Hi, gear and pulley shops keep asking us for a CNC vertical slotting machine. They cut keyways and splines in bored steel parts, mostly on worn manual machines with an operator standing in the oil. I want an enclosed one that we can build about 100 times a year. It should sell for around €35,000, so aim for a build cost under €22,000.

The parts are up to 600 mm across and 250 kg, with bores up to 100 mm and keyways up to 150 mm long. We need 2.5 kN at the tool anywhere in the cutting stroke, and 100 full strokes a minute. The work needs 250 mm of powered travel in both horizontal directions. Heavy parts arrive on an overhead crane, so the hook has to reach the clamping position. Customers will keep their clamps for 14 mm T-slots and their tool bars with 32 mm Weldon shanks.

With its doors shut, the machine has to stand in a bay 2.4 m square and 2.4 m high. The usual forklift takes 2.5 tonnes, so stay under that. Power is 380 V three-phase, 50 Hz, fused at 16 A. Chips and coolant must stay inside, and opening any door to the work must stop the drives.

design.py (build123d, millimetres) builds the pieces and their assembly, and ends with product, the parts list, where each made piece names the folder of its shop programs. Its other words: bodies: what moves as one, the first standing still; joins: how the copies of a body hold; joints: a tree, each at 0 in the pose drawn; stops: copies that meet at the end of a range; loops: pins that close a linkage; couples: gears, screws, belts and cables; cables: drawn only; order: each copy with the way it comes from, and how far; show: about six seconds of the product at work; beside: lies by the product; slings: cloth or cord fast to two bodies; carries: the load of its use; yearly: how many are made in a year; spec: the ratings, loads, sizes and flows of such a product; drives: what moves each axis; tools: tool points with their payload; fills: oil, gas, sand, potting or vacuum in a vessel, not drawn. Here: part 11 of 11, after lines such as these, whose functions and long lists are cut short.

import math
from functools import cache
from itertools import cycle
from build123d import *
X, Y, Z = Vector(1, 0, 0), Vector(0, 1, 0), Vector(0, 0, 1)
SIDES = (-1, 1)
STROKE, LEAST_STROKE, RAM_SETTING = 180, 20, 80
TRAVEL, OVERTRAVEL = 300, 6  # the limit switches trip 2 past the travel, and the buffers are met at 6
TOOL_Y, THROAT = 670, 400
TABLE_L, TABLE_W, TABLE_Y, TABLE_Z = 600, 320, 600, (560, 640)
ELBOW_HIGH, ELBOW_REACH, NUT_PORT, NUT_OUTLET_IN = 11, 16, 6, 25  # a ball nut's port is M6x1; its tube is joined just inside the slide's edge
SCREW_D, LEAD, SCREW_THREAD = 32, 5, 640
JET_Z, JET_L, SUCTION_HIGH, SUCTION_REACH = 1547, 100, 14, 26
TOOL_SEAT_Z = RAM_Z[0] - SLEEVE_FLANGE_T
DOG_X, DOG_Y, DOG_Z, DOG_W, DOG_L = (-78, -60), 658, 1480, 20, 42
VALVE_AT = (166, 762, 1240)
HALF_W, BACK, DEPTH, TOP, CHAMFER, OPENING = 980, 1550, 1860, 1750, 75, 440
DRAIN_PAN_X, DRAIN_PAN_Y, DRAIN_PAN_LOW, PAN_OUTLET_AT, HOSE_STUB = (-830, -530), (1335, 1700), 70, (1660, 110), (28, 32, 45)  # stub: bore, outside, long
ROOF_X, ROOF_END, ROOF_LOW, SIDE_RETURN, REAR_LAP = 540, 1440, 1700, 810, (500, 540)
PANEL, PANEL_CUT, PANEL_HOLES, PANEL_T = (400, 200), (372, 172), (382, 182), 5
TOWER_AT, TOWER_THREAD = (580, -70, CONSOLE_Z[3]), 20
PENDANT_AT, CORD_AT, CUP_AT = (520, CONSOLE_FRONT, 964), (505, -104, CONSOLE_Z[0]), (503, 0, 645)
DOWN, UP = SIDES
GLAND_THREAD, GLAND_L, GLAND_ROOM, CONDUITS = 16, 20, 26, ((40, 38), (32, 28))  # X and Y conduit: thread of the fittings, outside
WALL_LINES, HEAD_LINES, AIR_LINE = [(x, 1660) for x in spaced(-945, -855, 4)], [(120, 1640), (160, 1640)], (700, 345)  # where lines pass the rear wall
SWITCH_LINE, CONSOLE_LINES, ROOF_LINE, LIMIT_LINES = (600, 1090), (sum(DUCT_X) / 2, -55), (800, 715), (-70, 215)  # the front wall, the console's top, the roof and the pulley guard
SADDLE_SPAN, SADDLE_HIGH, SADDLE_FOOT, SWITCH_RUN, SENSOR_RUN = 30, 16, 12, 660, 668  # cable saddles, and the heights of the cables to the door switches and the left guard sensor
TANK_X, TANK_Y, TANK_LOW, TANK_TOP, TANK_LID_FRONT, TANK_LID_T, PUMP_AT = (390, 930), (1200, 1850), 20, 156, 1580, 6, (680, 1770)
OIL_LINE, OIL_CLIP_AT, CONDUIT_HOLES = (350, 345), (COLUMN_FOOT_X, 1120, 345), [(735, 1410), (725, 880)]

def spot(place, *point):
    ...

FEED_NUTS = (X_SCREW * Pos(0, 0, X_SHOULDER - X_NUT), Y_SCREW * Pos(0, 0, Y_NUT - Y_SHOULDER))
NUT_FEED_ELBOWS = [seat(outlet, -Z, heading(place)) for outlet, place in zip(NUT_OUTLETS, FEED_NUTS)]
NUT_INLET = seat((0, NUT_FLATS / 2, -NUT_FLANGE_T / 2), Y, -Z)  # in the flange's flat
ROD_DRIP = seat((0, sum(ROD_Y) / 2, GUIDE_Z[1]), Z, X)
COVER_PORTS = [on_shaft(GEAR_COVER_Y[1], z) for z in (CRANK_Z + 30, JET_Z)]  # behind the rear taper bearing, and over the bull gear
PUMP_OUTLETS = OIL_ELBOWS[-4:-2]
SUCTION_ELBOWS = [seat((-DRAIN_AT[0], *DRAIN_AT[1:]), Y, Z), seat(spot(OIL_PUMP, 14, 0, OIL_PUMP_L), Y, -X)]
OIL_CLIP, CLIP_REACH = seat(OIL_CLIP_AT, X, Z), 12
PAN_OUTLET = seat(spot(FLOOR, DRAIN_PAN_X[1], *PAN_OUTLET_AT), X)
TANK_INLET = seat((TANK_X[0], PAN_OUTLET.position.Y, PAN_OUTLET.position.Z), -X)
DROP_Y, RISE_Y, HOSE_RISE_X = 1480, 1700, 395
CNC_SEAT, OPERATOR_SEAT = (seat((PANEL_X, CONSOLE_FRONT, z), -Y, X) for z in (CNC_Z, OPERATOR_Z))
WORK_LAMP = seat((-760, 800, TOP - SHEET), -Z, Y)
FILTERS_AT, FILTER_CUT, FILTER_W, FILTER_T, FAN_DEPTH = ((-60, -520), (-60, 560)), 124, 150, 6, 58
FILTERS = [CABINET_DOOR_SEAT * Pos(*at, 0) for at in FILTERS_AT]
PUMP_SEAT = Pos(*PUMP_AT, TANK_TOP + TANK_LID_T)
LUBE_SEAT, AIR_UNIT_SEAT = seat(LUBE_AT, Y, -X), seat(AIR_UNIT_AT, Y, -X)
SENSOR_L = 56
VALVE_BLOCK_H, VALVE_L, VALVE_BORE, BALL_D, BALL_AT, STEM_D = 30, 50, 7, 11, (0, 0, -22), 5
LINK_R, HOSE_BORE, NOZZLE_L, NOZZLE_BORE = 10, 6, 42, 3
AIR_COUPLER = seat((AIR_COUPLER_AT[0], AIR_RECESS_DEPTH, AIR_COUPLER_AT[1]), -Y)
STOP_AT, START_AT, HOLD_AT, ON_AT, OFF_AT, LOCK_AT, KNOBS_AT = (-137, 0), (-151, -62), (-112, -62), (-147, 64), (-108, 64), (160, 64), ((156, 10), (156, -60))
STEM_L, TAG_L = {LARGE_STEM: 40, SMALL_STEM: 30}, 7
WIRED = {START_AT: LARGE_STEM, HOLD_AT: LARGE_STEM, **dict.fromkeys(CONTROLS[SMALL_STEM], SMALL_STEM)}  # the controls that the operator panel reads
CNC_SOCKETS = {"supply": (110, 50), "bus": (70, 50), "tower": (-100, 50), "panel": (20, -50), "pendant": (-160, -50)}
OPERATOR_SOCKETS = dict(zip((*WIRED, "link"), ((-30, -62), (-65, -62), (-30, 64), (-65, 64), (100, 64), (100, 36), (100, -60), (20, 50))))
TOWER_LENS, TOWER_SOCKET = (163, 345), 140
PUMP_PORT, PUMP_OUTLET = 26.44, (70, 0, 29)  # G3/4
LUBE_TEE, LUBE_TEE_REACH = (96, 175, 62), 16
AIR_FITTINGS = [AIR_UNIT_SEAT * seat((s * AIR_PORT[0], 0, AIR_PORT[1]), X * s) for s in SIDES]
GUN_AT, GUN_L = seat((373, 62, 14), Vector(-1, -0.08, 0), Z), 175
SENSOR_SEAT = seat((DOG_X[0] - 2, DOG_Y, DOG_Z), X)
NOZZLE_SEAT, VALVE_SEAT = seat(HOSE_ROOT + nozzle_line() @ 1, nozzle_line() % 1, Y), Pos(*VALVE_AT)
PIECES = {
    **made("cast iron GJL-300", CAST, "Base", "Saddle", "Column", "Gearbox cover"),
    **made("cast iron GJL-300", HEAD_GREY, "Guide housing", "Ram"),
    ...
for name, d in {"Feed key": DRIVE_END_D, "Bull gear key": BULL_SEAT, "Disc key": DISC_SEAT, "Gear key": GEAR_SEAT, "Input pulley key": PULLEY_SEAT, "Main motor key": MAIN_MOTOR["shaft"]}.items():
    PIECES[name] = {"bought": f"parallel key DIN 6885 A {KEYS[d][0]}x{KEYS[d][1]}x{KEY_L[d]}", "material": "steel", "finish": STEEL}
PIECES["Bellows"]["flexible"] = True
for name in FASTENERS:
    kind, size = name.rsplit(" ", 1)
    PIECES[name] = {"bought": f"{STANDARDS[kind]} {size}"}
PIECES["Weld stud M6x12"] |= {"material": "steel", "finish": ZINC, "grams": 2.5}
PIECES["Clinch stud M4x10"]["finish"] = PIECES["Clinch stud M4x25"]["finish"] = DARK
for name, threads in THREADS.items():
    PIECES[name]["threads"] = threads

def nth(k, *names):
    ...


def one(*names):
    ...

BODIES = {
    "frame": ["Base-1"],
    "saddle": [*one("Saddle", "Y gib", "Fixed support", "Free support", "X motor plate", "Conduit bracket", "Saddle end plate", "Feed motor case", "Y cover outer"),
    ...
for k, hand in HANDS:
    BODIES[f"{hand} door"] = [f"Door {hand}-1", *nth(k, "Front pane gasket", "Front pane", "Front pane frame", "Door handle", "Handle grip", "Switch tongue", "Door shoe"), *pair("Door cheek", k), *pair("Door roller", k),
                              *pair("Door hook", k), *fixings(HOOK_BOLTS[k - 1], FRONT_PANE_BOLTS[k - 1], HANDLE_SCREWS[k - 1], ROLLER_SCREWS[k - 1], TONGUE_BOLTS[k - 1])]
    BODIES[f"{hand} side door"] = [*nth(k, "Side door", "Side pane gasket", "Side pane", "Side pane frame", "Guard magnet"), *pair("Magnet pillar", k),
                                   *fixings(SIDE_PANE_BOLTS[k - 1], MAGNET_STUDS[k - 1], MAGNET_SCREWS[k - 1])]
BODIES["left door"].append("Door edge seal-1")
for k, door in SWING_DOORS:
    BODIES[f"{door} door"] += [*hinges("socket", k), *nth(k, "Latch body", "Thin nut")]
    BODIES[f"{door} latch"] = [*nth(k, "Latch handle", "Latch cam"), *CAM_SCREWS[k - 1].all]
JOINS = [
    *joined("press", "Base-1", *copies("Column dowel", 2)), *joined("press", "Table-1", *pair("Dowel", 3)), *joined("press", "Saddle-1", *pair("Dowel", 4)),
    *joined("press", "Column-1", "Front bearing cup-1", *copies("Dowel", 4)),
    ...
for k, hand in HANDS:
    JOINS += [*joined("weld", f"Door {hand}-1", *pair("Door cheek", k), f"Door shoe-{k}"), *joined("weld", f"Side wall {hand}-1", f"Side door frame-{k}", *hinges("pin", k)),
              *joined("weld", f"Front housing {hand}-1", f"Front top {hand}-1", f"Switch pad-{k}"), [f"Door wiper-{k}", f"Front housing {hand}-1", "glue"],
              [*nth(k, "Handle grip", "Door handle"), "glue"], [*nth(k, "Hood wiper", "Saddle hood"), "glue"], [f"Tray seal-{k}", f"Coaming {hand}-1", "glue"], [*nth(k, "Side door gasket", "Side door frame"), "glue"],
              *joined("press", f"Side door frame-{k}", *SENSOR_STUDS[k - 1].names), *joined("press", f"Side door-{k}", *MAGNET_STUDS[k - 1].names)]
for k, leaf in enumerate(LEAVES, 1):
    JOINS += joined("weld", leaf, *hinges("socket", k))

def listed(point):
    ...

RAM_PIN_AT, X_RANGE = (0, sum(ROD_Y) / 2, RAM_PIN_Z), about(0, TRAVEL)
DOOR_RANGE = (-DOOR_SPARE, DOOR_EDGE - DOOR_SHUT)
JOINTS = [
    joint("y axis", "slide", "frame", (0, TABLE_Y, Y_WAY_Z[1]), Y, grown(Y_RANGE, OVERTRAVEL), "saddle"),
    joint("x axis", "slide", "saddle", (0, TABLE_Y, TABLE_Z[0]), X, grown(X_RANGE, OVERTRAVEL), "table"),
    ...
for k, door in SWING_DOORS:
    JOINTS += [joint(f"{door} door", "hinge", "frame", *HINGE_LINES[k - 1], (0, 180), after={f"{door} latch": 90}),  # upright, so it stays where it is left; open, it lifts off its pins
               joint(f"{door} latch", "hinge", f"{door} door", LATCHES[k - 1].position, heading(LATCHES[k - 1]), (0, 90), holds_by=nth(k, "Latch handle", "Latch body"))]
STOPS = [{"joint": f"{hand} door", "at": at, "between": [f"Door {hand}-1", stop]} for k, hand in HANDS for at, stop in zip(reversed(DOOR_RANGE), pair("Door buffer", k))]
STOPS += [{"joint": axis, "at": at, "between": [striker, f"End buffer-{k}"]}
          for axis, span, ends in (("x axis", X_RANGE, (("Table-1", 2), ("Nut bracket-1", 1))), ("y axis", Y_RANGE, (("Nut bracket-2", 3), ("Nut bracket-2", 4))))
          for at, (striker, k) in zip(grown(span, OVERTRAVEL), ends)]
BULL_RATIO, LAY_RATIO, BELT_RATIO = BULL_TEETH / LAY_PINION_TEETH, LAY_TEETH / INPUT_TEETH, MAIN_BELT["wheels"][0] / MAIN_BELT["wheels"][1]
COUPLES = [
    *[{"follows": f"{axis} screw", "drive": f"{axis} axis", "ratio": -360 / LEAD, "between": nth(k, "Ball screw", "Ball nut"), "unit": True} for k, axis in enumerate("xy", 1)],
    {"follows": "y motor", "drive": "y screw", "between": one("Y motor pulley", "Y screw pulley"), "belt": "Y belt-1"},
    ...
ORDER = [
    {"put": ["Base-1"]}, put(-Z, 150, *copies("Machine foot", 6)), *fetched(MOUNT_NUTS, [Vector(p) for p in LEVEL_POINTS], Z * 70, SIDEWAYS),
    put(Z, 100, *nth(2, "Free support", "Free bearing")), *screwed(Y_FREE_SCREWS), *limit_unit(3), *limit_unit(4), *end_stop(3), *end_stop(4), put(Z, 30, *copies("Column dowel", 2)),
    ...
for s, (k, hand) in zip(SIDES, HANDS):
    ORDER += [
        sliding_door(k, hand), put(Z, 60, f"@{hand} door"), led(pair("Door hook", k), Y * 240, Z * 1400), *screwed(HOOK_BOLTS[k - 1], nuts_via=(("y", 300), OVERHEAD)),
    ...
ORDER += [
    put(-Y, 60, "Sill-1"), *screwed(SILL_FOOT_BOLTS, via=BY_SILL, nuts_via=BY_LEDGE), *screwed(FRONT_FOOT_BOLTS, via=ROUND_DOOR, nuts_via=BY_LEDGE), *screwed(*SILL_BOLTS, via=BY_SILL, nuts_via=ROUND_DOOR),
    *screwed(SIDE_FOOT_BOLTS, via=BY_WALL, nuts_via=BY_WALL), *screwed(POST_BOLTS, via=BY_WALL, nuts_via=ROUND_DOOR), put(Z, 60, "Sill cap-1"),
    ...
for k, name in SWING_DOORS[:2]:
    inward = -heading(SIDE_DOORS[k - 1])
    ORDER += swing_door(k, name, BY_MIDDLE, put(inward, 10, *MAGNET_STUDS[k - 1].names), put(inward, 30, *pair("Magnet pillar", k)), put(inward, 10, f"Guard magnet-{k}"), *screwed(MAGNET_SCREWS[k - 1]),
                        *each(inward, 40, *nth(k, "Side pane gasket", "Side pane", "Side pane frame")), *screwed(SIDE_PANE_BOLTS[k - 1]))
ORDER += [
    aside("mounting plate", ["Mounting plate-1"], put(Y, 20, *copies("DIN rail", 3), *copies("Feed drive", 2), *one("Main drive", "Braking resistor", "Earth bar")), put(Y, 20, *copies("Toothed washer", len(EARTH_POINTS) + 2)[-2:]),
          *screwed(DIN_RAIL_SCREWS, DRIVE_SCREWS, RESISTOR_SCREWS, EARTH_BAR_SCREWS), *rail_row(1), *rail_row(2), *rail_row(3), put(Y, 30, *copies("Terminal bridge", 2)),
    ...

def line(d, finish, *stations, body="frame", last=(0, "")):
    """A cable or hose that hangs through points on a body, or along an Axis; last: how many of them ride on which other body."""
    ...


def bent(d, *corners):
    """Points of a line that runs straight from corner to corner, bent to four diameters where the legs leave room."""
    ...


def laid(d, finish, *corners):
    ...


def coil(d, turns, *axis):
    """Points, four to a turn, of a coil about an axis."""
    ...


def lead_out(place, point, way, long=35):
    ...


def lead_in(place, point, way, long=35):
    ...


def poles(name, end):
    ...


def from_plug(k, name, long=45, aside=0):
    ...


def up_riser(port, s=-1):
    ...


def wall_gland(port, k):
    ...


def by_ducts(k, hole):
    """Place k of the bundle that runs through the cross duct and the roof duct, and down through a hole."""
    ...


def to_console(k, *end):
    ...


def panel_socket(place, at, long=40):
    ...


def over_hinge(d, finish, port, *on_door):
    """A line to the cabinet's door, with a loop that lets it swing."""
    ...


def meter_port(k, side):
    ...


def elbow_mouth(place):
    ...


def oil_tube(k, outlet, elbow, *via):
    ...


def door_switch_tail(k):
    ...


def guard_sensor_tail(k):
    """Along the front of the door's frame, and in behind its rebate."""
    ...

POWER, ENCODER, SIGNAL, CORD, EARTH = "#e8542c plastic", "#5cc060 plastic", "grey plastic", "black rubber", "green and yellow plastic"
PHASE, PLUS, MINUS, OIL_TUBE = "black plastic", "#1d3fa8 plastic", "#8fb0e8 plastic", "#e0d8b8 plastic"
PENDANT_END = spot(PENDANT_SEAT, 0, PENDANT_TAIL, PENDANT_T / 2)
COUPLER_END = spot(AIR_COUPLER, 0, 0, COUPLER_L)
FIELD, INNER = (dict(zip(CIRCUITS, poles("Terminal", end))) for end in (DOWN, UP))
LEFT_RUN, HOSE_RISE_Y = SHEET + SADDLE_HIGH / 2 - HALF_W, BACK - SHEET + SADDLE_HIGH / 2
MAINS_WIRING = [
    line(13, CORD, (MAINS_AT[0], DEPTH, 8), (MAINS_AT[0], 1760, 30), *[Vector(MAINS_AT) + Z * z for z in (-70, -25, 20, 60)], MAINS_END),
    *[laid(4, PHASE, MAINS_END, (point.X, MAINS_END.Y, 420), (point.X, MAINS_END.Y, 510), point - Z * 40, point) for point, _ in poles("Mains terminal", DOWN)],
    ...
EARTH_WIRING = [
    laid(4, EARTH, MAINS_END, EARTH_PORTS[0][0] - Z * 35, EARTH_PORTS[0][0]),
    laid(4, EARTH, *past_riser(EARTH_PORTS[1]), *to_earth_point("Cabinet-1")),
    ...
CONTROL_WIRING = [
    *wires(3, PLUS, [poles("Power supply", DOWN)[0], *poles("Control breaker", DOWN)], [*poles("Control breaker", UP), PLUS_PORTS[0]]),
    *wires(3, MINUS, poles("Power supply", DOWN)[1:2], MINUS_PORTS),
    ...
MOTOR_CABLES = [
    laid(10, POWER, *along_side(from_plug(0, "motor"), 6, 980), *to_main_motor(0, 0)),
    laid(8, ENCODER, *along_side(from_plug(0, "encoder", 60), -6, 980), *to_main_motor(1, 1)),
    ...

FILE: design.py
SIGNAL_CABLES = [
    laid(8, SIGNAL, *up_riser(FIELD["CNC"]), *to_console(8, *panel_socket(CNC_SEAT, CNC_SOCKETS["supply"]))),
    laid(6, SIGNAL, *from_plug(2, "bus in", 150), *to_console(9, *panel_socket(CNC_SEAT, CNC_SOCKETS["bus"]))),
    *[laid(6, SIGNAL, *from_plug(k + 1, "bus out", rise), *from_plug(k, "bus in", 35)[::-1]) for k, rise in enumerate((145, 35))],
    laid(6, SIGNAL, *up_riser(poles("IO module", UP)[-1], 1), *from_plug(0, "bus out")[::-1]),
    laid(8, SIGNAL, *panel_socket(CNC_SEAT, CNC_SOCKETS["panel"])[::-1], *panel_socket(OPERATOR_SEAT, OPERATOR_SOCKETS["link"])),
    laid(6, SIGNAL, *panel_socket(CNC_SEAT, CNC_SOCKETS["tower"], 35)[::-1], Vector(TOWER_AT) + Z * TOWER_SOCKET),
    *[laid(2, finish, *lead_out(OPERATOR_SEAT, (at[0], at[1] + 3 * s, PANEL_T - STEM_L[stem] - TAG_L), -Z, 78 - STEM_L[stem]), *panel_socket(OPERATOR_SEAT * Pos(0, 3 * s, 0), OPERATOR_SOCKETS[at], 20))
      for at, stem in WIRED.items() for s, finish in zip(SIDES, (MINUS, PLUS))],
    line(6, CORD, PENDANT_END, PENDANT_END - Z * 60, *coil(14, 22, (530, -148, 754), (528, -150, 600), (534, -150, 525)), *coil(14, 26, (545, -132, 525), (538, -115, 620), (512, -104, 810)),
         Vector(CORD_AT) - Z * 30, *bent(6, Vector(CORD_AT) - Z * GLAND_L, Vector(CORD_AT) + Z * 80, (500, -65, 1100), *panel_socket(CNC_SEAT, CNC_SOCKETS["pendant"]))),
    laid(6, SIGNAL, *up_riser(FIELD["stop"]), *to_console(10, *lead_in(OPERATOR_SEAT, (*STOP_AT, PANEL_T - 45), -Z, 65))),
    laid(6, SIGNAL, *up_riser(FIELD["right door"]), *to_console(11, *[(SWITCH_LINE[0], y, SWITCH_LINE[1]) for y in (-50, 32)]), *[(SWITCH_LINE[0], 10, z) for z in (1010, SWITCH_RUN)], *door_switch_tail(1)),
    laid(6, SIGNAL, *up_riser(FIELD["right side"]), *by_ducts(12, ROOF_LINE), (-LEFT_RUN, ROOF_LINE[1], ROOF_LOW), *guard_sensor_tail(1)),
    laid(6, SIGNAL, *wall_gland(FIELD["left door"], 0), (LEFT_RUN, DROP_Y, 1580), *[(x, y, SWITCH_RUN) for x, y in ((LEFT_RUN, DROP_Y), (LEFT_RUN, 290), (-935, 220), (-935, 55), (-890, 10))], *door_switch_tail(0)),
    laid(6, SIGNAL, *wall_gland(FIELD["left side"], 1), *[(LEFT_RUN, DROP_Y - 8, z) for z in (1540, SENSOR_RUN)], *guard_sensor_tail(0)),
    laid(6, SIGNAL, *wall_gland(FIELD["lamp"], 2), *lead_in(WORK_LAMP, (270, 0, 32), X, 120)),
    line(5, SIGNAL, *bent(5, *wall_gland(FIELD["ram sensor"], 3), *[(x, y, WALL_LINES[3][1]) for x, y in ((-810, DROP_Y), (-760, BACK - 11), (-280, BACK - 11))], (-215, 1400, 1620)),
         (-215, 1100, 1560), (-212, 900, 1400), (-200, 800, 1240), (-150, 735, 1215), (-138, 695, 1250), (-138, 695, DOG_Z - 60), (-140, 680, DOG_Z - 10), spot(SENSOR_SEAT, 4.5, 0, -SENSOR_L - 4)),
    over_hinge(6, SIGNAL, FIELD["fan"], *lead_in(FILTERS[0], (-FILTER_CUT / 2, 40, -45), -X)),
]
HOSES = [
    # air: from the air unit along the tray to the coupler, and the coiled hose of the blow gun
    laid(8, "blue plastic", *lead_out(AIR_FITTINGS[1], (0, 0, 4), Z, 45), (770, 1640, AIR_LINE[1]), *[(x, y, AIR_LINE[1]) for x, y in ((AIR_LINE[0], 1640), (AIR_LINE[0], 1460), (969, 1400), (969, 300))],
         *lead_in(AIR_COUPLER, (0, 0, -16), -Z, 100)),
    line(8, "#e02a20 plastic", COUPLER_END, COUPLER_END - Y * 20, (913, -70, 160), *coil(70, 10, (850, -85, 160), (748, -105, 78), (632, -135, 40), (533, -64, 40)),
         *coil(70, 9, (533, -64, 40), (423, 9, 40)), spot(GUN_AT, 0, 0, -20), GUN_AT.position),
    # way oil: from the pump's tee to the saddle's distributor, on to the table's, and up to the head's two; from each, three tubes to ways, nuts, rod and front bearing
    line(6, CORD, *lead_out(LUBE_SEAT, Vector(LUBE_TEE) - Y * LUBE_TEE_REACH, -Y, 20), *[(OIL_LINE[0], y, OIL_LINE[1]) for y in (1590, 1570, 1530, 1500)],
         *[spot(OIL_CLIP, CLIP_REACH, y, 5.6) for y in (-60, 0, 30)], (370, 980, 250), (440, 840, 240), (440, 750, 400), *meter_port(0, -1), last=(3, "saddle")),
    line(6, CORD, *meter_port(0, 1)[::-1], (500, 500, 430), (580, 600, 420), (590, 780, 420), (500, 800, 330), (390, 790, 440), (330, 775, 590), *meter_port(1, 1), body="saddle", last=(3, "table")),
    laid(6, OIL_TUBE, *lead_out(LUBE_SEAT, Vector(LUBE_TEE) + Y * LUBE_TEE_REACH, Y, 80), *[(HOSE_RISE_X - 9, HOSE_RISE_Y, z) for z in (650, 1540)], (360, 1640, 1655),
         *[(HEAD_LINES[0][0], y, HEAD_LINES[0][1]) for y in (1640, 1490)], (90, 1400, 1609), (90, 1040, 1609), (-205, 1040, 1609), (-205, 842, 1560), (-205, 842, 1450), (-158.5, 842, 1450), *meter_port(3, 1)[1:]),
    laid(6, OIL_TUBE, meter_port(3, -1)[1], *[(s * x, y, 1640) for s, x, y in ((-1, 158.5, 842), (-1, 110, 880), (1, 110, 880), (1, 158.5, 842))], meter_port(2, 1)[1]),
    oil_tube(0, 0, 0, (345, 636, 450)), oil_tube(0, 1, 1, (340, 550, 450)), oil_tube(0, -1, 2, (372, 660, 450), (345, 698, 464), (300, 700, 470), (-300, 700, 470), (-340, 695, 464), (-335, 660, 450)),
    oil_tube(1, 0, 3, (135, 772, 535), (10, 772, 535)), oil_tube(1, -1, 4, (125, 772, 545), (60, 772, 545)), oil_tube(1, 1, 5, (230, 772, 535)),
    *[line(4, OIL_TUBE, *elbow_mouth(feed)[::-1], *elbow_mouth(nut * NUT_INLET), body=slide) for feed, nut, slide in zip(NUT_FEED_ELBOWS, FEED_NUTS, ("table", "saddle"))],
    oil_tube(2, 0, 6), oil_tube(2, 1, 7), oil_tube(2, -1, 8, (174, 780, 1540), (174, 805, 1580), (150, 825, 1640), (75, ROD_DRIP.position.Y, 1785)),
    oil_tube(3, 0, 9), oil_tube(3, 1, 10, (-161, 763, 1505)), oil_tube(3, -1, 11, (-160, 776, 1590), (-140, 800, 1615), (-90, 980, 1608)),
    # gear oil: the layshaft's pump draws from the sump, and feeds the rear taper bearing and the jet over the bull gear; what runs off wets the layshaft's bearings
    laid(8, "copper", spot(SUCTION_ELBOWS[0], SUCTION_REACH, 0, SUCTION_HIGH), spot(SUCTION_ELBOWS[0], 100, 0, SUCTION_HIGH), *lead_in(SUCTION_ELBOWS[1], (SUCTION_REACH, 0, SUCTION_HIGH), X, 94)),
    *[laid(4, "copper", *lead_out(outlet, (ELBOW_REACH, 0, ELBOW_HIGH), X, 30), *via, *lead_in(port, (ELBOW_REACH, 0, ELBOW_HIGH), X, 30))
      for outlet, port, via in zip(PUMP_OUTLETS, COVER_PORTS, ([], [spot(COVER_PORTS[0], 0, 20, ELBOW_HIGH)]))],
    # coolant: back from the left drain pan to the tank, behind the base
    line(HOSE_STUB[1] + 8, "#3c7c84 plastic", spot(PAN_OUTLET, 0, 0, 10), spot(TANK_INLET, 0, 0, 10)),
    # coolant: from the pump up the rear wall and over the column to the valve on the head
    laid(14, "#3c7c84 plastic", *lead_out(PUMP_SEAT, Vector(PUMP_OUTLET) + X * 30, X, 110), (840, PUMP_AT[1], 420), (560, 1680, 520), *[(HOSE_RISE_X + 6, HOSE_RISE_Y, z) for z in (630, 1530)],
         (HOSE_RISE_X, 1615, HEAD_LINES[1][1]), *[(HEAD_LINES[1][0], y, HEAD_LINES[1][1]) for y in (1615, 1480)], (190, 1380, 1614), (190, 900, 1614), (174, VALVE_AT[1], 1620), (174, VALVE_AT[1], 1420),
         *lead_in(VALVE_SEAT, (0, 0, VALVE_BLOCK_H + 30), Z, 50)),
]

MAIN_RATIO = BULL_RATIO * LAY_RATIO * BELT_RATIO
MOTOR_RPM, MAIN_TORQUE, FEED_TORQUE, CUTTING_FORCE, TABLE_LOAD = 1500, 23.5, 6, 2900, 300
FEED_THRUST = round(FEED_TORQUE * math.tau * 0.9 / LEAD * 1000)
CRANK_TORQUE = round(MAIN_TORQUE * MAIN_RATIO * 0.92)

product = {
    "name": "CNC vertical slotting machine",
    "yearly": 100,
    "pieces": PIECES,
    "bodies": BODIES,
    "joins": JOINS,
    "joints": JOINTS,
    "stops": STOPS,
    "loops": [{"between": ["rod", "ram block"], "at": listed(RAM_PIN_AT), "axis": listed(Y)}],
    "couples": COUPLES,
    "slings": [["Bellows-1", "frame", "saddle"]],  # it folds between column and saddle, and carries nothing
    "beside": ["Coolant tank-1"],  # it stands on its own feet under the right chip basket
    "drives": [
        {"joint": "crank", "by": one("Main motor case", "Main motor shaft"), "rated": CRANK_TORQUE, "peak": 2 * CRANK_TORQUE, "speed": round(6 * MOTOR_RPM / MAIN_RATIO), "brake": True},
        *[{"joint": f"{axis} axis", "by": nth(k, "Feed motor case", "Feed motor shaft"), "rated": FEED_THRUST, "peak": 2 * FEED_THRUST, "speed": 83, "brake": False} for k, axis in enumerate("xy", 1)],
    ],
    "tools": [{"on": "Table-1", "at": [0, TABLE_Y, TABLE_Z[1]], "payload_kg": TABLE_LOAD}, {"on": "Tool sleeve-1", "at": [0, TOOL_Y, TOOL_SEAT_Z], "payload_kg": 3}],
    "carries": [{"on": ["Table-1"], "newtons": 10 * TABLE_LOAD + CUTTING_FORCE}],
    "fills": [{"in": "Column-1", "of": "mineral oil", "litres": 6}, {"in": "Coolant tank-1", "of": "water", "litres": 40}],
    "cables": MAINS_WIRING + EARTH_WIRING + CONTROL_WIRING + MOTOR_CABLES + SIGNAL_CABLES + HOSES,
    "order": ORDER,
    "show": [
        {"move": {"x axis": 140, "y axis": 200, "handwheel": 720}, "seconds": 1},
        {"move": {"x axis": 0, "y axis": TOOL_Y - TABLE_Y, "crank": 720}, "seconds": 2.2},
        {"move": {"left door": DOOR_RANGE[1], "right door": DOOR_RANGE[1]}, "seconds": 0.7},
        {"move": {"y axis": TOOL_Y - TABLE_Y - 6, "crank": 1800}, "seconds": 1.6, "steady": True},
        {"move": {"left door": 0, "right door": 0}, "seconds": 0.7},
    ],
    "spec": {
        "size": [2000, 2130, 2100],
        "grams": 2_000_000,
        "volts": 380,
        "watts": 6500,  # estimated from the loads
        "mates": [["Table-1", "T-slot 14"], ["Tool sleeve-1", "Weldon 32 holder"], ["Nut bracket-2", "nut housing 32"], ["X motor plate-1", "servo 130 input"], ["Main motor plate-1", "servo 180 input"]],
        "work": [{"drive": "crank", "by": "motor", "out": "ram", "travel": STROKE, "newtons": CUTTING_FORCE, "rated": 1000 * CRANK_TORQUE},
                 *[{"drive": f"{axis} axis", "by": "motor", "out": f"{axis} axis", "travel": TRAVEL, "newtons": CUTTING_FORCE, "rated": FEED_THRUST} for axis in "xy"]],
        "loads": [{"on": "Tool sleeve-1", "newtons": CUTTING_FORCE, "way": [0, 0, 1], "at": [0, TOOL_Y, TOOL_SEAT_Z]}],
        "flows": [{"of": "water", "bar": 0.4, "in": listed(spot(VALVE_SEAT, 0, 0, VALVE_BLOCK_H + 26)), "out": listed(spot(NOZZLE_SEAT, 0, 0, NOZZLE_L - 4)),
                   "open": {"coolant valve": 0}, "shut": {"coolant valve": 90}, "bore": NOZZLE_BORE},
                  {"of": "air", "bar": 6, "in": listed(spot(AIR_FITTINGS[0], 0, 0, 17)), "out": listed(spot(AIR_FITTINGS[1], 0, 0, 17)), "bore": 5}],
    },
}
